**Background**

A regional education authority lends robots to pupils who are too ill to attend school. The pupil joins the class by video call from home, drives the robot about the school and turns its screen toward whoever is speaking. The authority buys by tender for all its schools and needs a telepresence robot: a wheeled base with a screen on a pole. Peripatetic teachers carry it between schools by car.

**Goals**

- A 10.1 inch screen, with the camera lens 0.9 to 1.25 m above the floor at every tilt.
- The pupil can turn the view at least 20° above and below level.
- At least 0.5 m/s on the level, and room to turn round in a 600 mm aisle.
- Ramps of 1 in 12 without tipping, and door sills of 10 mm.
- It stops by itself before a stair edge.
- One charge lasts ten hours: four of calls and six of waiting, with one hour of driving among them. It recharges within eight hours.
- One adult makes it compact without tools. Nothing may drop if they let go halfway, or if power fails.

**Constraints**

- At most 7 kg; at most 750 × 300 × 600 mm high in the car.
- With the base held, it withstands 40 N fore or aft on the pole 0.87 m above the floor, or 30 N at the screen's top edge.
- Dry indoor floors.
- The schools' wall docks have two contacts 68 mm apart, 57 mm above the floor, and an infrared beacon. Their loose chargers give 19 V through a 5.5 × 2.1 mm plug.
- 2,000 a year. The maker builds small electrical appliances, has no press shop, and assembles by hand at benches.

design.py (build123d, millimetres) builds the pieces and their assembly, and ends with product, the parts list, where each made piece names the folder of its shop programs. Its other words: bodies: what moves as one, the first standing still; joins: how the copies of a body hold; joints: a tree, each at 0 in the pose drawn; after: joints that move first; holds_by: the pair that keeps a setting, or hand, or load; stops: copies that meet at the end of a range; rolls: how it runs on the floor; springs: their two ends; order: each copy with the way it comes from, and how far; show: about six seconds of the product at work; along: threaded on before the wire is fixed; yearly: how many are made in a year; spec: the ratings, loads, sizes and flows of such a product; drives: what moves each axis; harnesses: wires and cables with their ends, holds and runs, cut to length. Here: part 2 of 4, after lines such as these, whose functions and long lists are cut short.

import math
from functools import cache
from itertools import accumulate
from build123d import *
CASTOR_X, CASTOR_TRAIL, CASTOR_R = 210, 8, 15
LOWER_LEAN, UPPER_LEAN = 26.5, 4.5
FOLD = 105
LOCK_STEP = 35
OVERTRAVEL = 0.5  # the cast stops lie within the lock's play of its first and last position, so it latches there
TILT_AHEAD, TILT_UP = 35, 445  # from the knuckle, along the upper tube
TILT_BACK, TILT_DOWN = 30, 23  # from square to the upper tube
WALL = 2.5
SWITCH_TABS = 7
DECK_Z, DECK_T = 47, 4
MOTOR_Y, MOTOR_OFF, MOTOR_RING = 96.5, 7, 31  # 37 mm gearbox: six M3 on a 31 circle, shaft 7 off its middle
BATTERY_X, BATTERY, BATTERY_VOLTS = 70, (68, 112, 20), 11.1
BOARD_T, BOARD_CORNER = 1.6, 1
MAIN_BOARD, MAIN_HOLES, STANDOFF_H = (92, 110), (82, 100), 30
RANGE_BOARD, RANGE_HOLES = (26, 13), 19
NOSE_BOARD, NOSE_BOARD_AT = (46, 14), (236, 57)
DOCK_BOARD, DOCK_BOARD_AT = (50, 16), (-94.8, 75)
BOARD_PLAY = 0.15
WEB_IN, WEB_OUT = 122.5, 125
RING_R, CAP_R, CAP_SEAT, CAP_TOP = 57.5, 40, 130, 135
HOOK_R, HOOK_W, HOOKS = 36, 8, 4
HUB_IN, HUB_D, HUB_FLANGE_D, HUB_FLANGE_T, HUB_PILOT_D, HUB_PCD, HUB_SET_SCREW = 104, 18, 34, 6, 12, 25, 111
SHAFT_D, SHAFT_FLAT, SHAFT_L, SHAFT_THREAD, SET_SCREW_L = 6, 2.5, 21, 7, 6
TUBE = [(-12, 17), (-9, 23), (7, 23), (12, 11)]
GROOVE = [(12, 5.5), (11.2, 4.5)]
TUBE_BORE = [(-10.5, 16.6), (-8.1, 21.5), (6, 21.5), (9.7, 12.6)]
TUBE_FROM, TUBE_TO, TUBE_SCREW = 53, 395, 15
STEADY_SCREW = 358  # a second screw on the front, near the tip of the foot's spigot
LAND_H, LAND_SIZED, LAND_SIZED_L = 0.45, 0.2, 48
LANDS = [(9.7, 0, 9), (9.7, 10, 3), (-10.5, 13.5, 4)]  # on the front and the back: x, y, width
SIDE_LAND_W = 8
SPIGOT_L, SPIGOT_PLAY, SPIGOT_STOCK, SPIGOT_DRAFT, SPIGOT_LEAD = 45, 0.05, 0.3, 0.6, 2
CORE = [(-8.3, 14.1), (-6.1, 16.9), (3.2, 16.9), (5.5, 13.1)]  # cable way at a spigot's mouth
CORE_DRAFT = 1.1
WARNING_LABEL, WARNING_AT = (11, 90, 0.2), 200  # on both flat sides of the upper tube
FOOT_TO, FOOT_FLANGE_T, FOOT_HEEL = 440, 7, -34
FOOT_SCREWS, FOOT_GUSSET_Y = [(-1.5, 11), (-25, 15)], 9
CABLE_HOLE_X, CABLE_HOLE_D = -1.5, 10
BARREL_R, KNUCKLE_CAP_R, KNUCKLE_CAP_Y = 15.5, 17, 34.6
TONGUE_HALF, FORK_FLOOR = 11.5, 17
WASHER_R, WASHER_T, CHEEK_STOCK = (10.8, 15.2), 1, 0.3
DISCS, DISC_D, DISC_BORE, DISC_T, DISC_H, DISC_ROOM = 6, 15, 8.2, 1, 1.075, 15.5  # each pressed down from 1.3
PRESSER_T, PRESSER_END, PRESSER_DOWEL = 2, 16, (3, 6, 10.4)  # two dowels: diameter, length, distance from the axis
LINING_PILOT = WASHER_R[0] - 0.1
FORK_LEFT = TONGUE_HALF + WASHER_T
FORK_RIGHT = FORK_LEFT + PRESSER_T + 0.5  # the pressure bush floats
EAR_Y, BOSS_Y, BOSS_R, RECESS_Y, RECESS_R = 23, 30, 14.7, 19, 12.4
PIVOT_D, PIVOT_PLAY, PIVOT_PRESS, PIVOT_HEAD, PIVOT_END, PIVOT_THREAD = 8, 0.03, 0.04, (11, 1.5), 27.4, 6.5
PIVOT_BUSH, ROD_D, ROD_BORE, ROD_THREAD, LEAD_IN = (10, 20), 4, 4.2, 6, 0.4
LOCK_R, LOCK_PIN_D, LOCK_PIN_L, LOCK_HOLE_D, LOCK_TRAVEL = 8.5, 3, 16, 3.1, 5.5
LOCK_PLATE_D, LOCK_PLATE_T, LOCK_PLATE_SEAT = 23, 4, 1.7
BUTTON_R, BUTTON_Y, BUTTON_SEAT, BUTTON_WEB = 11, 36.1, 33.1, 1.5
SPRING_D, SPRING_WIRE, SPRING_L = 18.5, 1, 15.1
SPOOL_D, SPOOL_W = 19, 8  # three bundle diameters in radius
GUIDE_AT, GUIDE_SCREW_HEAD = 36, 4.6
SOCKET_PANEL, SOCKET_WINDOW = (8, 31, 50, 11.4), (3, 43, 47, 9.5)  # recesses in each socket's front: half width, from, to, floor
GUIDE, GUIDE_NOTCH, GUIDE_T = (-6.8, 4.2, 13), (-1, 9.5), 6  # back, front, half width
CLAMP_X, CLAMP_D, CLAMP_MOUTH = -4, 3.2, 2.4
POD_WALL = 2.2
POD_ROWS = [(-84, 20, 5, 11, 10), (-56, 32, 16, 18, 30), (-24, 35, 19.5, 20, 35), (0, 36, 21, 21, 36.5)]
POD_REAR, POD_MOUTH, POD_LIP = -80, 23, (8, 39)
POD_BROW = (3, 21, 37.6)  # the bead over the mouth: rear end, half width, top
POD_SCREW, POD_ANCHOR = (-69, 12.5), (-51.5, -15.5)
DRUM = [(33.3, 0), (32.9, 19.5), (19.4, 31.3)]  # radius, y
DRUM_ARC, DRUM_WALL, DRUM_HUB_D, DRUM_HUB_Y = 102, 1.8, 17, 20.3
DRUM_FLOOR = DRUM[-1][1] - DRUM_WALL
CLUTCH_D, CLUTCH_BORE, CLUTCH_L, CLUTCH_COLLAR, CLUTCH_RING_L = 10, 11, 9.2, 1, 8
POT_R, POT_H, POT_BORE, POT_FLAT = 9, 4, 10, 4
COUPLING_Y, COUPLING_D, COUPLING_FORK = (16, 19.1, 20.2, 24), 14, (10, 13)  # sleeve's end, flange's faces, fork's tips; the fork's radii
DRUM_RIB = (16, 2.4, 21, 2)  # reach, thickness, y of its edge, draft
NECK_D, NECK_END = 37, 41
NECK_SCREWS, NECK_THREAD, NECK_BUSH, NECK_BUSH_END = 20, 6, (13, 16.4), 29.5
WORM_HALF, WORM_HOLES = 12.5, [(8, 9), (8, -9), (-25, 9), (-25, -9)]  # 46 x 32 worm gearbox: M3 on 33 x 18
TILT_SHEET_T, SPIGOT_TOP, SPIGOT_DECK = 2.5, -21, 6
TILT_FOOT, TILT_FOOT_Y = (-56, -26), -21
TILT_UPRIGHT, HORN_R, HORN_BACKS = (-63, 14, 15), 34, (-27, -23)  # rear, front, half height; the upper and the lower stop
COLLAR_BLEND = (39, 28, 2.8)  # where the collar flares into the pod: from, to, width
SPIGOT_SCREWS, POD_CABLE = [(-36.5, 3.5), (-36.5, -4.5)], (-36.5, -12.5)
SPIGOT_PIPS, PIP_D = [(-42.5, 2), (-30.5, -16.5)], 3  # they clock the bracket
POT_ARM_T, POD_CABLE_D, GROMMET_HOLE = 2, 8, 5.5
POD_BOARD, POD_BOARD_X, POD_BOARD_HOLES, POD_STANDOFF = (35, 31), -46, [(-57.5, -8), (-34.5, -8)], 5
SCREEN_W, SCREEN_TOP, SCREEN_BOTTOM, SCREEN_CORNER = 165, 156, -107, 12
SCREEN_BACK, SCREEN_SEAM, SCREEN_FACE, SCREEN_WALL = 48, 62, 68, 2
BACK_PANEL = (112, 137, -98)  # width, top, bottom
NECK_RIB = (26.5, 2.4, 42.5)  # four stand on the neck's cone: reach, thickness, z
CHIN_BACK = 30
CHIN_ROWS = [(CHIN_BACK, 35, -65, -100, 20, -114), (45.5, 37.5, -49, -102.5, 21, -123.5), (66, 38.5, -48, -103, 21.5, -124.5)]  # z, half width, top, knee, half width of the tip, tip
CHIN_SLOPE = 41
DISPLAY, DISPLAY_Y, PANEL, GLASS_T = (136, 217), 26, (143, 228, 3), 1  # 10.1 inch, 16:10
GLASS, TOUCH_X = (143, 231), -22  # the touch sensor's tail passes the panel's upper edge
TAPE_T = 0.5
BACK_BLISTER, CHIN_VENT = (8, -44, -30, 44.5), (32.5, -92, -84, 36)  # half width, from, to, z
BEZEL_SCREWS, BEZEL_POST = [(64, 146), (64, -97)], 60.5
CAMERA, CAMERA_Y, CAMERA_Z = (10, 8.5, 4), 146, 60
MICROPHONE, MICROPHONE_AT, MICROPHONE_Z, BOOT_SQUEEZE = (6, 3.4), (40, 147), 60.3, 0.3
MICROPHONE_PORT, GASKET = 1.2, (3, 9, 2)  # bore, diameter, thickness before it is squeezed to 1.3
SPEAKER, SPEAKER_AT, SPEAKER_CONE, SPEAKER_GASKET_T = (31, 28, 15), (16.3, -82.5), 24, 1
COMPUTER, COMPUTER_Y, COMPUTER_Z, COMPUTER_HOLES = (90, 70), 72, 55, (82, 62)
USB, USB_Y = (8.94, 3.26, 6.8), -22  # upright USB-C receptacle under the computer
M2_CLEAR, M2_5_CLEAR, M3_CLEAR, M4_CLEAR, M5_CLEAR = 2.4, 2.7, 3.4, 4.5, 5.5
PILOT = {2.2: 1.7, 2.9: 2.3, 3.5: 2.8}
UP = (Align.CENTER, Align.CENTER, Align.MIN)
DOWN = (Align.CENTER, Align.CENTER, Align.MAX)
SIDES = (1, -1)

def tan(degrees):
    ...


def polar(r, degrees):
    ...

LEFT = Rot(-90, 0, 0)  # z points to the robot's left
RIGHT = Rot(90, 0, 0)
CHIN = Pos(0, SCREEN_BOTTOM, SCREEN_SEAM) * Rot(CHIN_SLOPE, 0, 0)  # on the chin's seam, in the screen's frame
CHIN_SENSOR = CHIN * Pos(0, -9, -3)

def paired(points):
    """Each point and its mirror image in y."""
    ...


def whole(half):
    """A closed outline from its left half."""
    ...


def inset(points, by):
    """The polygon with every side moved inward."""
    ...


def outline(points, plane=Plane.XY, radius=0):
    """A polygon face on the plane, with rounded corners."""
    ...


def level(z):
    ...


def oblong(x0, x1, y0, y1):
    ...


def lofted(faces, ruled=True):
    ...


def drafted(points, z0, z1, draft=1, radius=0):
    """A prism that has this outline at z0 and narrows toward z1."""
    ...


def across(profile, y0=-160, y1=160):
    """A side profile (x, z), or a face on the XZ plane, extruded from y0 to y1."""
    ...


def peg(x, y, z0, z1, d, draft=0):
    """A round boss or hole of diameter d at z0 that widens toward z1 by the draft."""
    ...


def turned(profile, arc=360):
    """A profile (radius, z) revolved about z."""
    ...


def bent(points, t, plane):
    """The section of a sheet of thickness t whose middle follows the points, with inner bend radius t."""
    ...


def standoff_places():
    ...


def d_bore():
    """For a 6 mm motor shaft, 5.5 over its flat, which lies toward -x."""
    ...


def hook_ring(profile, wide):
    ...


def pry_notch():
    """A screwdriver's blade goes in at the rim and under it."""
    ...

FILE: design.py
def make_wheel_cap():
    """Its hooks bear on the wheel with 45 degree ramps, which take up the tolerances and let go at about 25 N."""
    barb = 0.6
    catch = WEB_IN + 0.1
    with BuildPart() as cap:
        with BuildSketch(Plane.XZ):
            with BuildLine():
                TangentArc((0, CAP_TOP), (CAP_R - 0.1, CAP_SEAT + 2), tangent=(1, 0))
                Polyline((CAP_R - 0.1, CAP_SEAT + 2), (CAP_R, CAP_SEAT), (HOOK_R - 0.3, CAP_SEAT))
                TangentArc((0, CAP_TOP - 2.2), (HOOK_R - 0.3, CAP_SEAT), tangent=(1, 0))
                Line((0, CAP_TOP - 2.2), (0, CAP_TOP))
            make_face()
        revolve(axis=Axis.Z)
        add(hook_ring([(HOOK_R - 1.1, CAP_SEAT + 1), (HOOK_R, CAP_SEAT + 1), (HOOK_R, catch), (HOOK_R + barb, catch - barb), (HOOK_R + barb, catch - 1),
                       (HOOK_R - 0.1, catch - 3), (HOOK_R - 0.95, catch - 3)], HOOK_W))
        add(pry_notch(), mode=Mode.SUBTRACT)
    return cap.part


# ---- Pole
def pole_screws(z, front=GROOVE[1][0], side=TUBE[1][1]):
    """Seats of the three screws at a tube's end."""
    middle = (TUBE[1][0] + TUBE[2][0]) / 2
    return [Pos(front, 0, z) * Rot(0, 90, 0), Pos(middle, side, z) * LEFT, Pos(middle, -side, z) * RIGHT]


def pole_holes(z, d):
    return [place * peg(0, 0, 1, -8, d) for place in pole_screws(z)]


def spigot_section(z, stock=0):
    """The front screw draws the spigot against the tube's front lands, so all play lies behind."""
    return outline([(x + SPIGOT_PLAY, y) for x, y in inset(whole(TUBE_BORE), LAND_SIZED + SPIGOT_PLAY - stock)], level(z), 1.5)


def spigot(root, way):
    """The plug that enters a tube whose end lies at root, as cast: with stock, draft and a lead-in."""
    straight = SPIGOT_L - SPIGOT_LEAD
    rows = [(0, SPIGOT_STOCK + straight * tan(SPIGOT_DRAFT)), (straight, SPIGOT_STOCK), (SPIGOT_L, -0.5)]
    return lofted([spigot_section(root + way * s, stock) for s, stock in rows])


def spigot_stock(root, way):
    """What is milled off to leave the spigot parallel."""
    return Solid.extrude(Face(spigot_section(root, 3).outer_wire(), [spigot_section(root).outer_wire()]), (0, 0, way * SPIGOT_L))


def cable_way(mouth, end):
    return drafted(whole(CORE), mouth, end, CORE_DRAFT, 1.5)


def tube_section():
    with BuildSketch() as section:
        add(outline(whole(TUBE + GROOVE)))
        fillet(section.vertices().filter_by(lambda v: abs(v.Y) > GROOVE[0][1] + 1), 2.5)
        add(outline(whole(TUBE_BORE), radius=1), mode=Mode.SUBTRACT)
        for x, y, wide in paired(LANDS):
            with Locations((x, y)):
                RectangleRounded(2 * LAND_H, wide, 0.4)
        with Locations(paired([(pole_screws(0)[1].position.X, TUBE_BORE[1][1])])):
            RectangleRounded(SIDE_LAND_W, 2 * LAND_H, 0.4)
    return section.sketch.face()


def sized_bore(z=0):
    return outline(inset(whole(TUBE_BORE), LAND_SIZED), level(z), 1.5)


def steady_screw(z=-STEADY_SCREW):
    return pole_screws(z)[0]


def make_pole_tube():
    length = TUBE_TO - TUBE_FROM
    with BuildPart() as tube:
        extrude(tube_section(), length, dir=(0, 0, 1))
        for z in (0, length - LAND_SIZED_L):
            extrude(sized_bore(z), LAND_SIZED_L, dir=(0, 0, 1), mode=Mode.SUBTRACT)
        for z in (TUBE_SCREW, length - TUBE_SCREW):
            add(pole_holes(z, M4_CLEAR), mode=Mode.SUBTRACT)
    return tube.part


def make_lower_pole_tube():
    with BuildPart() as tube:
        add(make_pole_tube())
        add(steady_screw(TUBE_TO - STEADY_SCREW) * peg(0, 0, 1, -8, M3_CLEAR), mode=Mode.SUBTRACT)
    return tube.part


def foot_casting():
    flange = FOOT_FLANGE_T - FOOT_TO
    with BuildPart() as foot:
        add(drafted(oblong(FOOT_HEEL, 13.5, -24.5, 24.5), -FOOT_TO, flange, 2, 3))
        add(drafted(inset(whole(TUBE), 0.5), -TUBE_TO, flange, -0.9, 2))
        for s in SIDES:
            add(lofted([outline(oblong(x, -9, s * FOOT_GUSSET_Y - half, s * FOOT_GUSSET_Y + half), level(z))
                        for x, half, z in ((FOOT_HEEL + 3, 1.8, flange), (-13, 1.2, -TUBE_TO - 6))]))
        add(spigot(-TUBE_TO, 1))
        add(cable_way(SPIGOT_L - TUBE_TO, flange), mode=Mode.SUBTRACT)
        add(peg(CABLE_HOLE_X, 0, flange + 1, -FOOT_TO, CABLE_HOLE_D, 3), mode=Mode.SUBTRACT)
    return foot.part


def make_pole_foot():
    with BuildPart() as foot:
        add(foot_casting())
        add(spigot_stock(-TUBE_TO, 1), mode=Mode.SUBTRACT)
        add([*pole_holes(TUBE_SCREW - TUBE_TO, 4), steady_screw() * peg(0, 0, 1, -8, 3)], mode=Mode.SUBTRACT)
        add([peg(x, y, -FOOT_TO, FOOT_FLANGE_T - FOOT_TO, 5) for x, y in paired(FOOT_SCREWS)], mode=Mode.SUBTRACT)
    return foot.part


# ---- Knuckle
def socket_recess(way):
    with BuildPart() as recess:
        for half, start, end, floor in (SOCKET_PANEL, SOCKET_WINDOW):
            add(Plane.YZ * drafted(oblong(-half, half, way * start, way * end), floor, 20, -3, 1))
    return recess.part


def knuckle_socket(way):
    """A socket with its spigot, upward (1) or downward (-1). The bevels of the two stop the fold."""
    slope = tan((180 - LOWER_LEAN - UPPER_LEAN - FOLD - OVERTRAVEL) / 2)
    back, front = TUBE[0], TUBE[-1]
    with BuildPart() as socket:
        with BuildSketch() as section:
            add(outline(whole([(back[0] - back[1] * tan(1.5), 0), *TUBE, (front[0] + front[1] * tan(1.5), 0)])))
            fillet(section.vertices().filter_by(lambda v: abs(v.Y) > 1), 2.5)
        extrude(amount=way * TUBE_FROM)
        roof = [(0, 0), (-30 * tan(2), 30), (30, 30)]
        add(lofted([outline(whole([(x + s * slope, y) for x, y in roof]), level(way * s)) for s in (-1, 40)]), mode=Mode.SUBTRACT)
        add(socket_recess(way), mode=Mode.SUBTRACT)
        add(spigot(way * TUBE_FROM, way))
    return socket.part


def both_sides(profile):
    """A profile (radius, y) turned about the knuckle's axis, left and right."""
    return [turn * turned(profile) for turn in (LEFT, RIGHT)]


def fork_slot(stock=0):
    """Between the ears; as cast it has draft and stock to mill."""
    floor, low = stock - FORK_FLOOR, 2.8 * stock
    corners = [(low - FORK_RIGHT, floor), (FORK_LEFT - low, floor), (FORK_LEFT - stock, 17), (stock - FORK_RIGHT, 17)]
    return Solid.extrude(outline(corners, Plane.YZ.offset(-25)), (50, 0, 0))


def bore_from(mouth, d, end=0, lead=LEAD_IN):
    """A bore from the height mouth down to end, with a lead-in."""
    return turned([(0, mouth), (d / 2 + lead, mouth), (d / 2, mouth - lead), (d / 2, end), (0, end)])


def fork_relief():
    # A ramp in the floor's rear edge, where the wires leave for the spool
    return lofted([outline(oblong(-6.5, -1, -5.2, 5.2), level(-FORK_FLOOR - 11), 1.5), outline(oblong(-10, 0, -6, 6), level(1 - FORK_FLOOR), 1.5)])


def fork_casting():
    ear = [(0, 0), (BARREL_R + 0.3, 0), (BARREL_R - 0.2, EAR_Y), (BOSS_R, EAR_Y), (BOSS_R - 0.2, BOSS_Y), (RECESS_R + 0.6, BOSS_Y), (RECESS_R, RECESS_Y),
        (0, RECESS_Y)]
    with BuildPart() as fork:
        add(knuckle_socket(-1))
        add(both_sides(oblong(0, BOSS_R - 1, 0, BOSS_Y)), mode=Mode.SUBTRACT)
        add(both_sides(ear))
        add([fork_slot(0.3), fork_relief()], mode=Mode.SUBTRACT)
        add(cable_way(-TUBE_FROM - SPIGOT_L, 0.3 - FORK_FLOOR), mode=Mode.SUBTRACT)
    return fork.part


def lock_holes(angles):
    """(x, z) of two opposite holes at each angle from +z."""
    return [polar(s * LOCK_R, a)[::-1] for a in angles for s in SIDES]


def lock_pins():
    """Four pins share the lock's 15 N m, at 440 N each."""
    return lock_holes([s * LOCK_STEP / 2 for s in SIDES])


def tongue_lock_holes():
    return lock_holes([LOCK_STEP / 2 - LOWER_LEAN - UPPER_LEAN - a for a in range(0, FOLD + LOCK_STEP + 1, LOCK_STEP)])


def guide_screw(way):
    return Pos(SOCKET_PANEL[-1], 0, way * GUIDE_AT) * Rot(0, 90, 0)


def guide_screw_hole(way):
    r, sink = M2_CLEAR / 2, GUIDE_SCREW_HEAD / 2
    return guide_screw(way) * turned([(0, 0.3), (sink + 0.3, 0.3), (r, r - sink), (r, -10), (0, -10)])


def bush_dowels():
    return paired([(0, PRESSER_DOWEL[2])])


def make_knuckle_fork():
    with BuildPart() as fork:
        add(fork_casting())
        add([fork_slot(), spigot_stock(-TUBE_FROM, -1)], mode=Mode.SUBTRACT)
        add([LEFT * bore_from(RECESS_Y, PIVOT_D, 1), RIGHT * bore_from(RECESS_Y, DISC_ROOM, 1, 0.3)], mode=Mode.SUBTRACT)
        add([RIGHT * Pos(x, y) * bore_from(RECESS_Y, PRESSER_DOWEL[0] - 0.03, lead=0.3) for x, y in bush_dowels()], mode=Mode.SUBTRACT)
        add([Pos(x, 0, z) * LEFT * bore_from(RECESS_Y, LOCK_HOLE_D, lead=0.3) for x, z in lock_pins()], mode=Mode.SUBTRACT)
        add([*pole_holes(-TUBE_FROM - TUBE_SCREW, 4), guide_screw_hole(-1)], mode=Mode.SUBTRACT)
    return fork.part


def tongue_slot():
    # The wires' way round the back of the spool stays open in front, where they enter when folded
    with BuildPart() as slot:
        add(across([(-16, -30), (30, -30), (30, 10), (4, 10), (3.6, 19.5), (-6.7, 19.5), (-8.8, 15), (-13.1, 3.5), (-13.3, -5.8), (-15.4, -6.4)], -6, 6))
        add(drafted(oblong(-40, 40, -SPOOL_W / 2, SPOOL_W / 2), 19.5, -30, -1.2), mode=Mode.INTERSECT)
    return slot.part


def tongue_casting():
    heel = [(0, 0), (-BARREL_R + 0.6, -3), (-12, -FORK_FLOOR), (-7, -FORK_FLOOR)]  # meets the fork's floor just past upright
    pilot, raw, cheek = LINING_PILOT, TONGUE_HALF + CHEEK_STOCK, TONGUE_HALF + WASHER_T / 2
    with BuildPart() as tongue:
        add(knuckle_socket(1))
        add(both_sides([(0, TONGUE_HALF), (BARREL_R + 0.6, TONGUE_HALF), (BARREL_R + 1, EAR_Y + 1), (0, EAR_Y + 1)]), mode=Mode.SUBTRACT)
        add(both_sides([(0, 0), (BARREL_R + 0.3, 0), (BARREL_R, raw), (pilot, raw), (pilot - 0.2, cheek), (0, cheek)]))
        add([Rot(0, OVERTRAVEL - LOWER_LEAN - UPPER_LEAN, 0) * RIGHT * drafted(heel, 0, s * TONGUE_HALF, 1, 1) for s in SIDES])
        add(tongue_slot(), mode=Mode.SUBTRACT)
        add(cable_way(TUBE_FROM + SPIGOT_L, 19.5), mode=Mode.SUBTRACT)
    return tongue.part


def make_knuckle_tongue():
    with BuildPart() as tongue:
        add(tongue_casting())
        add(spigot_stock(TUBE_FROM, 1), mode=Mode.SUBTRACT)
        add(both_sides(oblong(LINING_PILOT, BARREL_R + 0.3, TONGUE_HALF, EAR_Y)), mode=Mode.SUBTRACT)  # the linings' seats, milled and left bare
        add(LEFT * bore_from(TONGUE_HALF + WASHER_T / 2, PIVOT_BUSH[0] - 0.02, -EAR_Y), mode=Mode.SUBTRACT)
        add([Pos(x, 0, z) * LEFT * peg(0, 0, 0, EAR_Y, LOCK_HOLE_D) for x, z in tongue_lock_holes()], mode=Mode.SUBTRACT)
        add([*pole_holes(TUBE_FROM + TUBE_SCREW, 4), guide_screw_hole(1)], mode=Mode.SUBTRACT)
    return tongue.part


def annulus(bore, d, height):
    with BuildPart() as part:
        Cylinder(d / 2, height, align=UP)
        Hole(bore / 2)
    return part.part


def make_thrust_washer():
    """A friction lining, bonded to each cheek of the tongue; it runs dry on bare, machined metal."""
    return annulus(2 * WASHER_R[0], 2 * WASHER_R[1], WASHER_T)


def make_pressure_bush():
    # Slides on two dowels in the right ear, which carry this end of the pivot pin and keep all turning from the springs and the nut
    bore, hub, rim, back = PIVOT_D / 2, DISC_D / 2, WASHER_R[1], FORK_LEFT + PRESSER_T
    with BuildPart() as bush:
        add(turned([(bore, FORK_LEFT + LEAD_IN), (bore + LEAD_IN, FORK_LEFT), (rim - LEAD_IN, FORK_LEFT), (rim, FORK_LEFT + LEAD_IN), (rim, back), (hub, back),
                    (hub, PRESSER_END), (bore, PRESSER_END)]))
        add([peg(x, y, FORK_LEFT, back, PRESSER_DOWEL[0] + 0.03) for x, y in bush_dowels()], mode=Mode.SUBTRACT)
    return bush.part


def make_cable_spool():
    with BuildPart() as spool:
        Cylinder(SPOOL_D / 2, SPOOL_W)
        Hole(PIVOT_BUSH[0] / 2 + 0.1)
    return spool.part


def guide_blank():
    (back, front, half), (floor, notch) = GUIDE, GUIDE_NOTCH
    with BuildPart() as guide:
        extrude(outline(whole([(floor, notch), (back, notch), (back, half), (front, half)]), radius=1.5), GUIDE_T / 2, both=True)
    return guide.part


def make_cable_guide():
    """Keeps the wires in line with the tongue's slot, below the knuckle."""
    with BuildPart() as guide:
        add(guide_blank())
        with Locations(Plane.YZ):
            Hole(1)
    return guide.part


def clamp_blank():
    back, front, half = GUIDE
    with BuildPart() as clamp:
        with BuildSketch():
            add(outline(oblong(back, front, -half, half), radius=1.5))
            add(outline(oblong(back, CLAMP_X, -CLAMP_MOUTH / 2, CLAMP_MOUTH / 2)), mode=Mode.SUBTRACT)
            with Locations((CLAMP_X, 0)):
                Circle(CLAMP_D / 2, mode=Mode.SUBTRACT)
        extrude(amount=GUIDE_T / 2, both=True)
    return clamp.part


def make_cable_clamp():
    # Grips the wires above the knuckle, so that they wind on the spool without sliding in the tongue
    with BuildPart() as clamp:
        add(clamp_blank())
        add(Plane.YZ * peg(0, 0, GUIDE[1], CLAMP_X, 2), mode=Mode.SUBTRACT)
    return clamp.part


def make_pivot_pin():
    """Hollow, and fast in the left ear; z runs to the left. The nut on its M8 x 1 end sets the friction."""
    bore, shank, seat, head, top = ROD_BORE / 2, (PIVOT_D - PIVOT_PLAY) / 2, (PIVOT_D + PIVOT_PRESS) / 2, PIVOT_HEAD[0] / 2, RECESS_Y + PIVOT_HEAD[1]
    with BuildPart() as pin:
        add(turned([(bore, -PIVOT_END), (shank - 0.6, -PIVOT_END), (shank, 0.6 - PIVOT_END), (shank, FORK_LEFT), (seat, FORK_LEFT + 1), (seat, RECESS_Y),
                    (head, RECESS_Y), (head, top), (bore, top)]))
    return pin.part


def make_push_rod():
    # Runs free of all load inside the pivot pin, from the button to the lock plate
    high = RECESS_Y + LOCK_PLATE_SEAT
    with BuildPart() as rod:
        add(peg(0, 0, -BUTTON_SEAT, high, ROD_D))
        chamfer(rod.edges().filter_by(GeomType.CIRCLE), 0.2)
        for z, way in ((high, -1), (-BUTTON_SEAT, 1)):
            add([peg(0, 0, z, z + way * ROD_THREAD, 2.5), peg(0, 0, z, z + way * (ROD_THREAD + 2), 2.05)], mode=Mode.SUBTRACT)
    return rod.part


def make_lock_plate():
    with BuildPart() as plate:
        Cylinder(LOCK_PLATE_D / 2, LOCK_PLATE_T, align=UP)
        Cylinder(PIVOT_HEAD[0] / 2 + 0.2, LOCK_PLATE_SEAT, align=UP, mode=Mode.SUBTRACT)
        Hole(M2_5_CLEAR / 2)
        with Locations(lock_pins()):
            Hole(LOCK_PIN_D / 2 - 0.01)
    return plate.part


def make_lock_button():
    hem, roof, seat, hole = RECESS_Y + LOCK_TRAVEL, RECESS_Y + SPRING_L, BUTTON_SEAT + BUTTON_WEB, M2_5_CLEAR / 2
    with BuildPart() as button:
        add(turned([(BUTTON_R, hem), (BUTTON_R - 0.2, BUTTON_Y - 0.8), (BUTTON_R - 1, BUTTON_Y), (4.1, BUTTON_Y), (4, seat), (hole, seat),
                    (hole, BUTTON_SEAT), (5.8, BUTTON_SEAT), (6, roof), (SPRING_D / 2 + 0.15, roof), (SPRING_D / 2 + 0.35, hem)]))
    return button.part


def make_lock_spring():
    with BuildPart() as spring:
        Cylinder(SPRING_D / 2, SPRING_L, align=UP)
        Hole(SPRING_D / 2 - SPRING_WIRE)
    return spring.part


def knuckle_cap(opening):
    hem, r = EAR_Y + 0.3, KNUCKLE_CAP_R
    with BuildPart() as cap:
        add(turned([(r, hem), (r - 0.3, KNUCKLE_CAP_Y - 1), (r - 1.3, KNUCKLE_CAP_Y), (opening, KNUCKLE_CAP_Y + 0.5), (opening, KNUCKLE_CAP_Y - 1.5),
                    (BOSS_R - 1.3, KNUCKLE_CAP_Y - 2), (BOSS_R - 1.2, BOSS_Y), (BOSS_R - 0.05, BOSS_Y), (BOSS_R + 0.15, hem)]))
    return cap.part


def make_knuckle_cap():
    return knuckle_cap(0)


def make_button_ring():
    return knuckle_cap(BUTTON_R + 0.3)


# ---- Pod
def pod_section(row, depth):
    x, wide, cheek, flat, high = row
    half = [(wide, 0), (wide - cheek * tan(4), cheek), (flat, high)]
    points = inset(half + [(-y, z) for y, z in half[::-1]], depth)
    points[0], points[-1] = (wide - depth, 0), (depth - wide, 0)
    with BuildSketch(Plane.YZ.offset(x)) as section:
        add(outline(points))
        fillet(section.vertices().filter_by(lambda v: v.Y > 1), 5 - depth)
    return section.sketch.face()


@cache
def pod_skin(depth=0):
    """The pod's upper half: a faceted tail, and a nose that is round about the tilt axis."""
    with BuildPart() as body:
        add(lofted([pod_section(row, depth) for row in POD_ROWS]))
        add(Solid.revolve(pod_section(POD_ROWS[-1], depth), 90, Axis.Y))
        split(bisect_by=Plane((POD_REAR + depth, 0, 0), z_dir=(1, 0, -tan(7))))
    return body.part


def pod_mouth():
    x, z = POD_LIP
    with BuildSketch(Plane.XZ) as mouth:
        with BuildLine():
            hem = Line((POD_MOUTH, 0), (POD_MOUTH - 6 * tan(4), 6))
            TangentArc(hem @ 1, (x, z), tangent=hem % 1)
            Polyline((x, z), (45, z), (45, -z), hem @ 0)
        make_face()
    return across(mouth.sketch.face(), -45, 45)


def pod_shell(screw_post, outside=None):
    """A half shell lying on its seam."""
    with BuildPart() as room:
        add(pod_skin(POD_WALL))
        add([peg(px, py, 0, 30, screw_post, 1) for px, py in paired([POD_SCREW])], mode=Mode.SUBTRACT)
    with BuildPart() as shell:
        add(pod_skin())
        if outside:
            add(outside)
        add(room.part, mode=Mode.SUBTRACT)
        add(pod_mouth(), mode=Mode.SUBTRACT)
    return shell.part


def make_pod_top():
    rear, half, height = POD_BROW
    with BuildPart() as top:
        add(pod_shell(5.8, drafted(oblong(rear, POD_MOUTH, -half, half), 33, height, 20, 1.5)))
        add([peg(x, y, 0, 13, PILOT[2.9], -0.5) for x, y in paired([POD_SCREW])], mode=Mode.SUBTRACT)
    return top.part


def pod_screw_wells():
    return [peg(x, y, POD_WALL, 40, 6, 1) for x, y in paired([POD_SCREW])]


def pod_collar(points, radius, flare):
    """The collar over the spigot, or its bore: drafted, then flaring into the pod."""
    collar, (start, stop, _) = TILT_UP - TUBE_TO, COLLAR_BLEND
    rows = [(collar, 0), (start, 0), (stop, flare), (20, flare)]
    return Pos(-TILT_AHEAD, 0, 0) * lofted([outline(inset(points, -more - (collar - z) * tan(1)), level(z), radius + more) for z, more in rows])


def make_pod_bottom():
    """Built seam down like the top, and turned over about x in the product."""
    flare, (x, y) = COLLAR_BLEND[2], POD_ANCHOR
    lip_x, lip_y = POD_ROWS[2][0], POD_ROWS[2][1] - POD_WALL
    with BuildPart() as bottom:
        add(pod_shell(9, pod_collar(whole(TUBE), 2.5, flare)))
        add(peg(x, -y, -SPIGOT_TOP, 28.8, 5, 1))
        add(pod_collar(inset(whole(TUBE_BORE), LAND_SIZED - SPIGOT_PLAY), 1, flare / 2), mode=Mode.SUBTRACT)
        for s in SIDES:  # tongues that locate the top
            add(drafted(oblong(lip_x, lip_x + 4, s * (lip_y - 1.7), s * (lip_y - 0.4)), -3, 0, -3))
            add(lofted([outline(oblong(lip_x - more, lip_x + 4 + more, s * (lip_y - 1.9 - lean), s * (lip_y + 0.8 - 2 * lean)), level(z))
                for z, more, lean in ((0, 0.2, 0), (21, 0.5, 0.8))]))
        add(pod_screw_wells(), mode=Mode.SUBTRACT)
        add([peg(px, py, 0, 3, 3.2) for px, py in paired([POD_SCREW])], mode=Mode.SUBTRACT)
        add(peg(x, -y, -SPIGOT_TOP, 27.5, PILOT[2.2]), mode=Mode.SUBTRACT)
    return bottom.part


def head_spigot_casting():
    # About the tube's axis, with the pod's heights
    root = TUBE_TO - TILT_UP
    with BuildPart() as casting:
        add(spigot(root, -1))
        add(lofted([spigot_section(z, -0.05 - (z - root) * tan(SPIGOT_DRAFT)) for z in (root, SPIGOT_TOP)]))
        add([peg(x + TILT_AHEAD, y, SPIGOT_TOP, SPIGOT_TOP + 2, PIP_D, -5) for x, y in SPIGOT_PIPS])
        add(cable_way(root - SPIGOT_L, SPIGOT_TOP - SPIGOT_DECK), mode=Mode.SUBTRACT)
        add(peg(POD_CABLE[0] + TILT_AHEAD, POD_CABLE[1], SPIGOT_TOP - SPIGOT_DECK, SPIGOT_TOP, POD_CABLE_D, 3), mode=Mode.SUBTRACT)
    return casting.part

def make_head_spigot():
    with BuildPart() as head:
        add(head_spigot_casting())
        add(spigot_stock(TUBE_TO - TILT_UP, -1), mode=Mode.SUBTRACT)
        add(pole_holes(TUBE_TO - TUBE_SCREW - TILT_UP, 4), mode=Mode.SUBTRACT)
        add([peg(x + TILT_AHEAD, y, SPIGOT_TOP, SPIGOT_TOP - SPIGOT_DECK, 4) for x, y in SPIGOT_SCREWS], mode=Mode.SUBTRACT)
    return head.part


def tilt_upright():
    # Two horns stop the drum's rear edges a degree past each end of the travel, so the shells carry none of it
    rear, front, half = TILT_UPRIGHT
    edges = []
    for travel, back in zip((TILT_BACK, TILT_DOWN), HORN_BACKS):
        x, z = polar(HORN_R, DRUM_ARC + travel)
        edges.append([(front, half), (x * half / z, half), (x, z), (back, z), (back, half), (rear, half)])
    return outline([*edges[0], *[(x, -z) for x, z in edges[1][::-1]]], Plane.XZ, 1)


def tilt_bracket_blank():
    y, z = WORM_HALF + TILT_SHEET_T / 2, SPIGOT_TOP + TILT_SHEET_T / 2
    with BuildPart() as bracket:
        extrude(bent([(TILT_FOOT_Y, z), (y, z), (y, 0)], TILT_SHEET_T, Plane.YZ.offset(TILT_FOOT[0])), TILT_FOOT[1] - TILT_FOOT[0], dir=(1, 0, 0))
        add(across(tilt_upright(), WORM_HALF, WORM_HALF + TILT_SHEET_T))
        with BuildSketch(Plane.XZ.offset(-WORM_HALF)):
            Circle(5.5)
            with Locations(WORM_HOLES):
                Circle(M3_CLEAR / 2)
        extrude(amount=-TILT_SHEET_T, mode=Mode.SUBTRACT)
        with BuildSketch(level(SPIGOT_TOP)):
            for places, d in ((SPIGOT_SCREWS, M4_CLEAR), ([POD_CABLE], GROMMET_HOLE), ([POD_ANCHOR], 2.8), (SPIGOT_PIPS, PIP_D + 0.15)):
                with Locations(places):
                    Circle(d / 2)
        extrude(amount=TILT_SHEET_T, mode=Mode.SUBTRACT)
    return bracket.part


def make_tilt_bracket():
    with BuildPart() as bracket:
        add(tilt_bracket_blank())
        with BuildSketch(Plane.XZ.offset(-WORM_HALF)):
            with Locations(POD_BOARD_HOLES):
                Circle(2.1)
        extrude(amount=-TILT_SHEET_T, mode=Mode.SUBTRACT)
    return bracket.part


def drum_body(depth=0):
    rim = inset([(0, -10), (DRUM[0][0] + 0.2, -10), *DRUM[1:], (0, DRUM[-1][1])], depth)[2:4]
    return turned([(0, 0), (DRUM[0][0] - depth, 0), *rim, (0, rim[-1][1])])


def neck_coring():
    # Pocket and wire hole in the rocker's neck
    with BuildPart() as pocket:
        add(peg(0, 0, NECK_END, 20, NECK_D - 2 * DRUM_WALL, -1.5))
        with GridLocations(NECK_SCREWS, NECK_SCREWS, 2, 2):
            add(peg(0, 0, NECK_END, 20, 7, 1), mode=Mode.SUBTRACT)
    with BuildPart() as coring:
        add(Rot(0, 90, 0) * pocket.part)
        add([drum_body(), Rot(180, 0, 0) * drum_body()], mode=Mode.SUBTRACT)
        add(Rot(0, 90, 0) * peg(0, 0, 28, NECK_END, NECK_BUSH[1] + 0.6, 1))
    return coring.part


def rocker_gap():
    """The drum is open at the rear, where the motor reaches in."""
    return drafted(whole([(-11.5, 0), (-9, 8), polar(13, DRUM_ARC), polar(45, DRUM_ARC), (-50, 45)]), 0, 35, -3)


def rocker_casting():
    """z runs outward along the tilt axis; the two halves meet at z = 0."""
    reach, thick, edge, draft = DRUM_RIB
    with BuildPart() as rocker:
        add(Rot(0, 90, 0) * peg(0, 0, 20, NECK_END, NECK_D))
        split(bisect_by=Plane.XY)
        add(drum_body())
        add(drum_body(DRUM_WALL), mode=Mode.SUBTRACT)
        add(rocker_gap(), mode=Mode.SUBTRACT)
        add(peg(0, 0, DRUM_HUB_Y, DRUM[-1][1] - 1, DRUM_HUB_D, 1))
        add(drafted(oblong(CLUTCH_BORE / 2 + 2, reach, -thick / 2, thick / 2), edge, DRUM[-1][1] - 1, -draft))  # turns the sensor's coupling
        add(peg(0, 0, DRUM_HUB_Y, DRUM_FLOOR - 0.3, CLUTCH_BORE - 0.6, -3), mode=Mode.SUBTRACT)
        add(neck_coring(), mode=Mode.SUBTRACT)
    return rocker.part


def neck_threads():
    return [Pos(NECK_END, s * NECK_SCREWS / 2, NECK_SCREWS / 2) * Rot(0, 90, 0) for s in SIDES]


def make_clutch_hub():
    # On each end of the tilt shaft; its collar drives the tolerance ring into the rocker
    low, r, collar, mouth = DRUM_FLOOR - CLUTCH_L, CLUTCH_D / 2, CLUTCH_BORE / 2 - 0.05, SHAFT_D / 2 + LEAD_IN
    with BuildPart() as hub:
        add(turned([(SHAFT_FLAT, low + mouth - SHAFT_FLAT), (mouth, low), (collar, low), (collar, low + CLUTCH_COLLAR), (r, low + CLUTCH_COLLAR),
                    (r, DRUM_FLOOR - LEAD_IN), (r - LEAD_IN, DRUM_FLOOR), (SHAFT_FLAT, DRUM_FLOOR)]))
        extrude(d_bore(), DRUM_FLOOR, dir=(0, 0, 1), mode=Mode.SUBTRACT)
    return hub.part


def pot_bore(z, play=0):
    """The potentiometer's 10 mm bore, 9 over its flat, which lies toward -x."""
    with BuildSketch(level(z)) as bore:
        Circle(POT_BORE / 2 - play)
        split(bisect_by=Plane.YZ.offset(play - POT_FLAT))
    return bore.sketch.face()


def make_sensor_coupling():
    # Clear of the tilt shaft; its sleeve turns the potentiometer, and its fork grips the left rocker's rib
    (end, low, high, tip), (near, far), (_, thick, edge, draft) = COUPLING_Y, COUPLING_FORK, DRUM_RIB
    with BuildPart() as coupling:
        with BuildSketch(level(low)):
            Circle(COUPLING_D / 2)
            add(outline(oblong(0, far + 0.5, -3.2, 3.2), radius=0.5))
        extrude(amount=high - low)
        add(lofted([pot_bore(low, 0.01), pot_bore(end + LEAD_IN, 0.04), pot_bore(end, 0.2)]))
        for s in SIDES:
            rows = [(z, (z - edge) * tan(draft), lead) for z, lead in ((high, 0), (tip - 0.6, 0), (tip, LEAD_IN))]
            add(lofted([outline(oblong(near + lean, far - lean, s * (thick / 2 + lean + lead), s * (thick / 2 + 1.4 - lean)), level(z)) for z, lean, lead in rows]))
        add(peg(0, 0, end, high, SHAFT_D + 0.2, 1), mode=Mode.SUBTRACT)
    return coupling.part


def make_rocker_half():
    with BuildPart() as rocker:
        add(rocker_casting())
        add(Rot(180, 0, 0) * bore_from(-DRUM_HUB_Y, CLUTCH_BORE, -DRUM_FLOOR), mode=Mode.SUBTRACT)
        for d, depth in ((3, NECK_THREAD), (2.5, NECK_THREAD + 1)):
            add([place * peg(0, 0, 0, -depth, d) for place in neck_threads()], mode=Mode.SUBTRACT)
    return rocker.part


# ---- Screen housing
def screen_outline(depth=0):
    return inset(oblong(-SCREEN_W / 2, SCREEN_W / 2, SCREEN_BOTTOM, SCREEN_TOP), depth)


def before_screen_seam(lift=0):
    """All in front of the seam, which falls back along the chin."""
    y, z = polar(-70, CHIN_SLOPE)
    seam = [(220, SCREEN_SEAM + lift), (SCREEN_BOTTOM, SCREEN_SEAM + lift), (SCREEN_BOTTOM + y, SCREEN_SEAM + z + lift)]
    return Solid.extrude(outline([*seam, (seam[-1][0], 130), (220, 130)], Plane.YZ.offset(-150)), (300, 0, 0))


def chin_body(depth=0):
    sections = []
    for k, (z, half, top, knee, tip_half, tip) in enumerate(CHIN_ROWS):
        side = [(half, top), (half, knee), (tip_half, tip)]
        points = inset(side + [(-x, y) for x, y in side[::-1]], depth * (0.7 if k == 0 else 1))
        sections.append(outline(points, level(z + depth * (1, 0.3, 0)[k]), 4 - depth))
    return lofted(sections)


@cache
def screen_skin(depth=0):
    """The screen's back with its neck cone and chin, or what lies deeper than depth under it."""
    wide, top, bottom = BACK_PANEL
    with BuildPart() as body:
        add(lofted([outline(inset(oblong(-wide / 2, wide / 2, bottom, top), 0.3 * depth), level(SCREEN_BACK + depth), SCREEN_CORNER),
                    outline(screen_outline(depth + 0.2), level(SCREEN_SEAM - 4 + 0.6 * depth), SCREEN_CORNER - depth),
                    outline(screen_outline(depth - 0.1), level(SCREEN_SEAM + 2), SCREEN_CORNER - depth)]))
        add(peg(0, 0, NECK_END + depth, SCREEN_BACK + depth + 1, NECK_D + 7 - 1.1 * depth, 35))
        add(chin_body(depth))
        half, y0, y1, z = BACK_BLISTER
        add(drafted(inset(oblong(-half, half, y0, y1), 0.8 * depth), z + depth, SCREEN_BACK + depth + 1, -12, 3 - depth))
    return body.part


def bezel_screws():
    return [(s * x, y) for x, y in BEZEL_SCREWS for s in SIDES]


def computer_screws():
    return [(a * COMPUTER_HOLES[0] / 2, COMPUTER_Y + b * COMPUTER_HOLES[1] / 2) for a in SIDES for b in SIDES]


def bezel_screw_wells():
    return [peg(x, y, BEZEL_POST - 1.7, 45, 4.8, 2) for x, y in bezel_screws()]


def either_side(x, y):
    return [(s * x, y) for s in SIDES]


def microphone_cradle():
    # Two crossed ribs, whose raised ends grip the boot
    reach, top = MICROPHONE[0] / 2 + 1.4, SCREEN_SEAM - 0.1
    with BuildPart() as cradle:
        add([Rot(0, 0, turn) * drafted(oblong(-reach, reach, -0.6, 0.6), top, 45, -0.6) for turn in (45, -45)])
        add(peg(0, 0, MICROPHONE_Z, top + 1, MICROPHONE[0] - BOOT_SQUEEZE, 2), mode=Mode.SUBTRACT)
    return cradle.part


def speaker_lugs():
    # One between the boxes and one below each; they place them and don't touch them
    (x, y), floor = SPEAKER_AT, CHIN_BACK + SCREEN_WALL
    half, edge = x - SPEAKER[0] / 2 - 0.2, SPEAKER[1] / 2 + 0.2
    plans = [oblong(-half, half, y - 5, y + 5), *[oblong(s * x - 4, s * x + 4, y - edge - 1.3, y - edge) for s in SIDES]]
    return [drafted(plan, floor - 0.5, floor + 3.5, 1) for plan in plans]


def chin_vents(more=0):
    x, y0, y1, z = CHIN_VENT
    return [drafted(inset(oblong(s * x, s * (x + 10), y0, y1), -more), z + more, CHIN_BACK - 2, -3) for s in SIDES]


def camera_cradle():
    # Three ribs, whose raised ends set the camera's place and roll
    x, y, top = CAMERA[0] / 2 + 0.1, CAMERA[1] / 2 + 0.1, SCREEN_SEAM - 0.1
    with BuildPart() as cradle:
        add([drafted(oblong(s * 3.8 - 0.6, s * 3.8 + 0.6, -y - 1.3, y + 1.3), top, 45, -0.6) for s in SIDES])
        add(drafted(oblong(-x - 1.3, x + 1.3, 1, 2.2), top, 45, -0.6))
        add(drafted(oblong(-x, x, -y, y), CAMERA_Z, top + 1, -6), mode=Mode.SUBTRACT)
    return Pos(0, CAMERA_Y) * cradle.part


def make_screen_back():
    sx, sy = SPEAKER_AT
    half, middle = RANGE_BOARD[0] / 2 + BOARD_PLAY, CHIN_SENSOR.position.Y
    with BuildPart() as seats:  # ribs under the chin's sensor board, with stops below and beside it
        for s in SIDES:
            add(drafted(oblong(s * 10 - 0.6, s * 10 + 0.6, -126, SCREEN_BOTTOM - 1), SCREEN_SEAM, CHIN_BACK, -0.6))
            add(drafted(oblong(s * 10, s * (half + 1.4), middle - 0.6, middle + 0.6), SCREEN_SEAM, CHIN_BACK, -0.6))
        add(CHIN_SENSOR * drafted(oblong(-half, half, -RANGE_BOARD[1] / 2, 30), 0, 20, -2), mode=Mode.SUBTRACT)
        with Locations(CHIN_SENSOR * Pos(0, 0, BOARD_T)):
            Box(40, 60, 20, align=UP, mode=Mode.SUBTRACT)
    with BuildPart() as room:
        add(screen_skin(SCREEN_WALL))
        add([peg(x, y, SCREEN_SEAM - 0.1, 45, 7.9, 2) for x, y in bezel_screws()], mode=Mode.SUBTRACT)
        add([peg(x, y, COMPUTER_Z, 45, 4.8, 1) for x, y in computer_screws()], mode=Mode.SUBTRACT)
        add(camera_cradle(), mode=Mode.SUBTRACT)
        add([Pos(x, y) * microphone_cradle() for x, y in either_side(*MICROPHONE_AT)], mode=Mode.SUBTRACT)
        add(speaker_lugs(), mode=Mode.SUBTRACT)
        add(seats.part, mode=Mode.SUBTRACT)
    with BuildPart() as back:
        add(screen_skin())
        reach, thick, z = NECK_RIB
        with PolarLocations(0, 4, 45):
            add(drafted(oblong(NECK_D / 2, reach, -thick / 2, thick / 2), z, SCREEN_BACK + 1, -3, 1))
        add(room.part, mode=Mode.SUBTRACT)
        add(before_screen_seam(), mode=Mode.SUBTRACT)
        add(turned([(NECK_D / 2 + 0.1, NECK_END), (NECK_D / 2 + 0.3, NECK_END - 2.5), (NECK_D / 2 + 1.6, NECK_END - 2.5), (NECK_D / 2 + 2.4, NECK_END)]))
        add(peg(0, 0, NECK_END, NECK_BUSH_END, NECK_BUSH[1], -1))  # keeps the wires off the rocker's metal
        add(peg(0, 0, NECK_END, NECK_BUSH_END, NECK_BUSH[0], 1), mode=Mode.SUBTRACT)
        with BuildSketch(level(NECK_END)):
            Circle(NECK_BUSH[0] / 2)
            with GridLocations(NECK_SCREWS, NECK_SCREWS, 2, 2):
                Circle(M3_CLEAR / 2)
        extrude(amount=SCREEN_WALL, mode=Mode.SUBTRACT)
        with BuildSketch(level(CHIN_BACK)):  # loudspeaker grilles
            for k in range(-2, 3):
                with Locations(either_side(sx, sy + 4 * k)):
                    SlotOverall(22 - 2 * k * k, 2)
        extrude(amount=SCREEN_WALL, mode=Mode.SUBTRACT)
        with BuildSketch(level(SCREEN_BACK)), Locations((0, COMPUTER_Y + USB_Y)):
            SlotOverall(USB[0] + 0.8, USB[1] + 0.8)
        extrude(amount=SCREEN_WALL, mode=Mode.SUBTRACT)
        add([*bezel_screw_wells(), *chin_vents()], mode=Mode.SUBTRACT)
        add([peg(x, y, BEZEL_POST, SCREEN_SEAM, 5, 10) for x, y in bezel_screws()], mode=Mode.SUBTRACT)  # pilots for the bezel's posts
        add([peg(x, y, BEZEL_POST, BEZEL_POST - 3, 2.7) for x, y in bezel_screws()], mode=Mode.SUBTRACT)
        add([peg(x, y, COMPUTER_Z, SCREEN_BACK + 1.2, PILOT[2.2]) for x, y in computer_screws()], mode=Mode.SUBTRACT)
    return back.part


def make_screen_bezel():
    ledge = SCREEN_FACE - GLASS_T - TAPE_T
    under = SCREEN_FACE - GLASS_T - SCREEN_WALL
    eye = (CHIN * Pos(0, (CHIN.inverse() * CHIN_SENSOR).position.Y, SCREEN_WALL / 2)).position
    with BuildPart() as tongue:
        add(chin_body())
        add(before_screen_seam(), mode=Mode.INTERSECT)
        add(before_screen_seam(SCREEN_WALL / math.cos(math.radians(CHIN_SLOPE))), mode=Mode.SUBTRACT)
        split(bisect_by=Plane.XZ.offset(-SCREEN_BOTTOM - 1))
        with BuildSketch(level(CHIN_BACK)), Locations((0, eye.Y)):
            RectangleRounded(8, 6, 2)
        extrude(amount=40, mode=Mode.SUBTRACT)
    with BuildPart() as bezel:
        add(drafted(screen_outline(), SCREEN_SEAM, SCREEN_FACE, 2, SCREEN_CORNER))
        fillet(bezel.edges().group_by(Axis.Z)[-1], 1.5)
        add(drafted(screen_outline(SCREEN_WALL + 0.3), SCREEN_SEAM, under, 2, SCREEN_CORNER - SCREEN_WALL), mode=Mode.SUBTRACT)
        with BuildSketch(level(ledge)), Locations((0, DISPLAY_Y)):
            RectangleRounded(GLASS[0] + 0.6, GLASS[1] + 0.6, 2.3)
        extrude(amount=GLASS_T + TAPE_T, taper=-3, mode=Mode.SUBTRACT)
        add(tongue.part)
        add([peg(x, y, BEZEL_POST, under, 4.8, 1) for x, y in bezel_screws()])
        with BuildSketch(level(under)), Locations((0, DISPLAY_Y)):  # ribs round the panel
            with GridLocations(PANEL[0] + 1.8, 150, 2, 2):
                Rectangle(1.2, 30)
            with GridLocations(80, PANEL[1] + 1.8, 2, 2):
                Rectangle(20, 1.2)
        extrude(amount=-2, mode=Mode.ADD)
        with BuildSketch(level(under)), Locations((0, CAMERA_Y)):  # pads that keep the camera in its cradle
            with GridLocations(CAMERA[0] - 0.4, 0, 2, 1):
                Rectangle(1.4, 5)
        extrude(amount=CAMERA_Z + CAMERA[2] + 0.1 - under)
        with BuildSketch(level(under)), Locations((TOUCH_X, DISPLAY_Y + PANEL[1] / 2)):
            RectangleRounded(7, 3.4, 0.5)
        extrude(amount=ledge - under, mode=Mode.SUBTRACT)
        add(peg(0, CAMERA_Y, under + 1, under, 6, 40), mode=Mode.SUBTRACT)  # leads the lens in
        with BuildSketch(level(under)):
            with Locations((0, DISPLAY_Y)):
                RectangleRounded(*DISPLAY, 1)
            with Locations((0, CAMERA_Y)):
                Circle(3)
            with Locations(either_side(*MICROPHONE_AT)):
                Circle(MICROPHONE_PORT / 2)
        extrude(amount=SCREEN_WALL + GLASS_T, mode=Mode.SUBTRACT)
        add([peg(x, y, BEZEL_POST, SCREEN_FACE - 2.1, PILOT[2.2]) for x, y in bezel_screws()], mode=Mode.SUBTRACT)
    return bezel.part


def make_panel_tape():
    with BuildPart() as tape:
        with BuildSketch():
            RectangleRounded(*PANEL[:2], 2)
            RectangleRounded(*DISPLAY, 1, mode=Mode.SUBTRACT)
        extrude(amount=TAPE_T)
    return tape.part


def make_microphone_gasket():
    with BuildPart() as gasket:
        Cylinder(GASKET[1] / 2, GASKET[2], align=DOWN)
        Hole(GASKET[0] / 2)
    return gasket.part


def make_speaker_gasket():
    with BuildPart() as gasket:
        with BuildSketch():
            RectangleRounded(*SPEAKER[:2], 2)
            Circle(SPEAKER_CONE / 2, mode=Mode.SUBTRACT)
        extrude(amount=SPEAKER_GASKET_T)
    return gasket.part


# ---- Circuit boards
def bare_board(size, holes=(), d=3.2):
    with BuildPart() as board:
        with BuildSketch():
            RectangleRounded(*size, BOARD_CORNER)
            if holes:
                with Locations(list(holes)):
                    Circle(d / 2, mode=Mode.SUBTRACT)
        extrude(amount=BOARD_T)
    return board.part


def main_board_holes():
    return [(x - BATTERY_X, y) for x, y in standoff_places()]


def pod_board_holes():
    return [(x - POD_BOARD_X, -z) for x, z in POD_BOARD_HOLES]


def range_board_holes():
    return [(s * RANGE_HOLES / 2, 0) for s in SIDES]


def make_main_board():
    return bare_board(MAIN_BOARD, main_board_holes())


def make_pod_board():
    return bare_board(POD_BOARD, pod_board_holes())


def make_range_board():
    return bare_board(RANGE_BOARD, range_board_holes(), 2.7)


def make_nose_board():
    return bare_board(NOSE_BOARD)


def make_dock_board():
    return bare_board(DOCK_BOARD)


# ---- Bought units, to their makers' sizes
def make_drive_motor():
    """37 mm spur gear motor with encoder; its face lies on z = 0."""
    with BuildPart() as motor:
        with Locations((0, -MOTOR_OFF, 0)):
            add(turned([(0, 0), (18.5, 0), (18.5, -24), (17.25, -24), (17.25, -53), (15.5, -54.8), (5, -54.8), (5, -57.3), (16.25, -57.3), (16.25, -58.9),
                (7, -58.9), (7, -67.8), (0, -67.8)]))
            with PolarLocations(MOTOR_RING / 2, 6, 30):
                Cylinder(1.5, 6, mode=Mode.SUBTRACT)
            with Locations((0, -11, -58.9)):
                Box(15, 6, 5.4, align=DOWN)  # JST PH socket
        Cylinder(6, 6, align=UP)
        Cylinder(SHAFT_D / 2 + 0.03, 12, mode=Mode.SUBTRACT)
    return motor.part


def make_drive_shaft():
    with BuildPart() as shaft:
        add(peg(0, 0, -5.9, SHAFT_L, SHAFT_D - 0.02))
        chamfer(shaft.edges().group_by(Axis.Z)[-1], 0.5)
        with Locations((0, SHAFT_FLAT + 1, HUB_IN + LEAD_IN - MOTOR_Y)):
            Box(SHAFT_D, 2, SHAFT_L, align=UP, mode=Mode.SUBTRACT)
        add(peg(0, 0, SHAFT_L, SHAFT_L - SHAFT_THREAD, 3), mode=Mode.SUBTRACT)
    return shaft.part


def make_tilt_motor():
    """Worm gear motor 46 x 32, about the middle of its output shaft."""
    with BuildPart() as motor:
        extrude(outline(oblong(-31.5, 14.5, -16, 16), radius=3), WORM_HALF, both=True)
        add(Rot(0, -90, 0) * turned([(0, 31.5), (12.2, 31.5), (12.2, 61.5), (11.2, 62.5), (4.9, 62.5), (4.9, 64.9), (0, 64.9)]))
        with Locations([(-64.5, s * 8, 0) for s in SIDES]):
            Box(4, 0.5, 2.8)  # solder tags
        Cylinder(5, 2 * WORM_HALF + 1.6)
        Hole(SHAFT_D / 2 + 0.05)
        Cylinder(4.1, 2 * WORM_HALF - 4, mode=Mode.SUBTRACT)
        add([peg(x, y, WORM_HALF, WORM_HALF - 5, 3) for x, y in WORM_HOLES], mode=Mode.SUBTRACT)
    return motor.part


def make_tilt_shaft():
    with BuildPart() as shaft:
        Cylinder(SHAFT_D / 2 - 0.01, 2 * DRUM_FLOOR - 0.4)  # its ends centre the rocker
        chamfer(shaft.edges().filter_by(GeomType.CIRCLE), 0.4)
        Cylinder(4, 2 * WORM_HALF - 4.1)  # shoulder between the gearbox's bushes
        with Locations([(-SHAFT_FLAT - 1, 0, s * (WORM_HALF + 10)) for s in SIDES]):
            Box(2, SHAFT_D, 14, mode=Mode.SUBTRACT)
    return shaft.part


def make_potentiometer():
    with BuildPart() as case:
        Cylinder(POT_R, POT_H, align=UP)
        with BuildSketch():  # its arm lies under one of the gearbox's screws
            SlotCenterPoint(Vector(WORM_HOLES[0]) / 2, WORM_HOLES[0], 7)
        extrude(amount=POT_ARM_T)
        Hole(6.25)
        add(peg(0, 0, 1.55, 3.05, 15.1), mode=Mode.SUBTRACT)
        with Locations(WORM_HOLES[0]):
            Hole(M3_CLEAR / 2)
    return case.part


def make_potentiometer_rotor():
    with BuildPart() as rotor:
        add(peg(0, 0, 0.8, POT_H, 12.4))
        add(peg(0, 0, 1.6, 3, 15))  # wiper disc
        extrude(pot_bore(0), POT_H, dir=(0, 0, 1), mode=Mode.SUBTRACT)
    return rotor.part


def make_castor_head():
    with BuildPart() as head:
        add(turned([(0, 16), (3.2, 16), (4, 15.2), (4, 0), (11.5, 0), (13, -1.5), (13, -4), (4, -4), (4, -6.4), (6, -6.4), (6, -8), (0, -8)]))
    return head.part


def make_castor_fork():
    axle = (-CASTOR_TRAIL, CASTOR_R - DECK_Z + DECK_T)
    with BuildPart() as fork:
        add(peg(0, 0, -4.2, -6.2, 27))
        Hole(4.1)
        for s in SIDES:
            with BuildSketch(Plane.XZ.offset(s * 8)):
                add(outline([(-10, -6.2), (10, -6.2), (axle[0] + 6, axle[1] - 3.5), (axle[0] - 6.8, axle[1] + 1.5)]))
                with Locations(axle):
                    Circle(7)
            extrude(amount=1, both=True)
        with Locations(Pos(axle[0], 0, axle[1]) * LEFT):
            add(turned([(0, -11), (3.5, -10.5), (3.5, -9), (2, -9), (2, 9), (3.5, 9), (3.5, 10.5), (0, 11)]))
    return fork.part


def make_castor_wheel():
    with BuildPart() as wheel:
        Cylinder(CASTOR_R, 12)
        fillet(wheel.edges().filter_by(GeomType.CIRCLE), 4)
        add([peg(0, 0, s * 5, s * 6, 19, 30) for s in SIDES], mode=Mode.SUBTRACT)  # dished inside the tread
        Cylinder(5, 13.6)
        Hole(2.05)
    return wheel.part


def make_battery():
    with BuildPart() as pack:
        Box(*BATTERY, align=UP)
        fillet(pack.edges().filter_by(Axis.X), 8)
    return pack.part


def make_power_switch():
    with BuildPart() as switch:
        extrude(outline(oblong(-10.5, 10.5, -7.5, 7.5), radius=1), 2)
        Box(19, 12.7, 12.5, align=DOWN)
        add(across([(-8, 2), (8, 2), (8, 4.8), (0, 2.8), (-8, 2.5)], -5, 5))
        add([across([(s * 9.5, -WALL), (s * 10.2, -WALL), (s * 9.5, -8)], -3, 3) for s in SIDES])  # snap wedges
        with Locations([(x, 0, -12.5) for x in (0, SWITCH_TABS)]):
            Box(0.8, 4.8, 7.5, align=DOWN)
    return switch.part


def make_charging_socket():
    """Barrel socket 5.5 x 2.1 with an M8 x 1 thread."""
    with BuildPart() as socket:
        add(turned([(0, 0), (1, 0), (1, -8), (2.85, -8), (2.85, 2), (5, 2), (5, 0), (4, 0), (4, -8), (3.25, -8.5), (3.25, -13), (0, -13)]))
    return socket.part


def make_warning_label():
    with BuildPart() as label:
        with BuildSketch():
            RectangleRounded(*WARNING_LABEL[:2], 1)
        extrude(amount=WARNING_LABEL[2])
    return label.part


def make_tie_mount():
    with BuildPart() as mount:
        extrude(outline(oblong(-6.25, 6.25, -6.25, 6.25), radius=1), 1)
        Box(6, 4, 3.5, align=UP)
        with Locations((0, 0, 1)):
            Box(3.2, 4, 1.5, align=UP, mode=Mode.SUBTRACT)
    return mount.part


def make_cable_grommet():
    with BuildPart() as grommet:
        add(turned([(1.6, -9), (2.6, -9), (2.8, -5), (3.6, 0), (GROMMET_HOLE / 2, 0), (GROMMET_HOLE / 2, TILT_SHEET_T), (3.8, TILT_SHEET_T),
                    (3.8, TILT_SHEET_T + 1.5), (1.6, TILT_SHEET_T + 1.5)]))
    return grommet.part


def make_foot_grommet():
    with BuildPart() as grommet:
        add(turned([(4.5, -1.5), (6.5, -1.5), (6.5, 0), (CABLE_HOLE_D / 2 + 0.4, 0), (CABLE_HOLE_D / 2 + 0.2, 10), (3.5, 10), (3.5, 0)]))
    return grommet.part


def make_display_panel():
    with BuildPart() as panel:
        Box(*PANEL, align=DOWN)
    return panel.part


def make_cover_glass():
    with BuildPart() as glass:
        with BuildSketch():
            RectangleRounded(*GLASS, 2)
        extrude(amount=GLASS_T)
    return glass.part


# The computer's sockets: x, y from its middle, width, height, and the way that the plug comes out along y
COMPUTER_SOCKETS = {"neck": (0, -32, 9, 4.3, -1), "right": (-30, -32, 5, 3, -1), "left": (30, -32, 5, 3, -1), "chin": (-15, -32, 8, 3, -1),
                    "microphones": (-11, 32, 7, 3, 1), "camera": (0, 32, 8, 3, 1), "panel": (22, 32, 18, 3, 1), "touch": (TOUCH_X, 32, 7, 3, 1)}
COMPUTER_T = 1.2


def make_computer():
    with BuildPart() as computer:
        extrude(outline(oblong(-COMPUTER[0] / 2, COMPUTER[0] / 2, -COMPUTER[1] / 2, COMPUTER[1] / 2), radius=2), COMPUTER_T)
        with GridLocations(*COMPUTER_HOLES, 2, 2):
            Hole(1.35)
        with Locations((-8, 0, COMPUTER_T)):
            Box(44, 36, 2, align=UP)  # shield over processor and radio
        for x, y, wide, high, _ in COMPUTER_SOCKETS.values():
            with Locations((x, y, COMPUTER_T)):
                Box(wide, 6, high, align=UP)
        with BuildSketch(), Locations((0, USB_Y)):
            SlotOverall(*USB[:2])
            SlotOverall(8.34, 2.56, mode=Mode.SUBTRACT)
            Rectangle(6.7, 0.7)
        extrude(amount=-USB[2])
    return computer.part


def make_camera():
    with BuildPart() as camera:
        Box(*CAMERA, align=UP)
        Cylinder(2.6, 7.6, align=UP)
    return camera.part


def make_microphone():
    with BuildPart() as microphone:
        Cylinder(MICROPHONE[0] / 2, MICROPHONE[1], align=UP)
        add(peg(0, 0, MICROPHONE[1], MICROPHONE[1] - 0.8, 2), mode=Mode.SUBTRACT)
    return microphone.part


def make_loudspeaker():
    """A driver in a closed box; its cone faces -z."""
    r = SPEAKER_CONE / 2
    with BuildPart() as speaker:
        with BuildSketch():
            RectangleRounded(*SPEAKER[:2], 2)
        extrude(amount=SPEAKER[2])
        add(turned([(0, 0), (r, 0), (r, 0.5), (r - 0.8, 0.5), (4.8, 2), (0, 0.8)]), mode=Mode.SUBTRACT)
    return speaker.part


# ---- Standard parts
def screw(d, length, head_d, head_h, key=0, dome=0.45):
    """A screw under z = 0, with a hexagon socket or, without a key, a cross recess and a point."""
    tip = (d * 0.38, d * 0.12) if key else (d * 0.1, d * 0.8)
    with BuildPart() as part:
        Cylinder(head_d / 2, head_h, align=UP)
        fillet(part.edges().group_by(Axis.Z)[-1], head_h * dome)
        add(turned([(0, 0), (d / 2, 0), (d / 2, tip[1] - length), (tip[0], -length), (0, -length)]))
        with BuildSketch(level(head_h)):
            if key:
                RegularPolygon(key / 2, 6, major_radius=False)
            else:
                Rectangle(d, d / 4)
                Rectangle(d / 4, d)
        extrude(amount=-0.6 * head_h, mode=Mode.SUBTRACT)
    return part.part


def button_screw(d, length):
    """ISO 7380."""
    return screw(d, length, 1.9 * d, 0.55 * d, math.floor(d + 1) / 2, 0.85)


def tapping_screw(d, length):
    return screw(d, length, 1.9 * d, 0.83 * d)


def make_guide_screw():
    with BuildPart() as part:
        add(turned([(0, 0), (2.24, 0), (1, -1.24), (1, -11.8), (0.8, -12), (0, -12)]))
        with BuildSketch():
            RegularPolygon(0.65, 6, major_radius=False)
        extrude(amount=-0.8, mode=Mode.SUBTRACT)
    return part.part


def make_set_screw():
    with BuildPart() as part:
        Cylinder(2, SET_SCREW_L, align=DOWN)
        chamfer(part.edges().group_by(Axis.Z)[0], 0.5)
        with BuildSketch():
            RegularPolygon(1, 6, major_radius=False)
        extrude(amount=-2.3, mode=Mode.SUBTRACT)
    return part.part


def nut(d, flats, height, collar=0):
    with BuildPart() as part:
        with BuildSketch():
            RegularPolygon(flats / 2, 6, major_radius=False)
        extrude(amount=height)
        if collar:
            Cylinder(flats * 0.45, height + collar, align=UP)
        Hole(d / 2)
    return part.part


def make_board_standoff():
    with BuildPart() as standoff:
        with BuildSketch():
            RegularPolygon(2.75, 6, major_radius=False)
        extrude(amount=STANDOFF_H)
        Cylinder(1.5, 6, align=DOWN)
        add(peg(0, 0, STANDOFF_H, STANDOFF_H - 7, 3), mode=Mode.SUBTRACT)
    return standoff.part
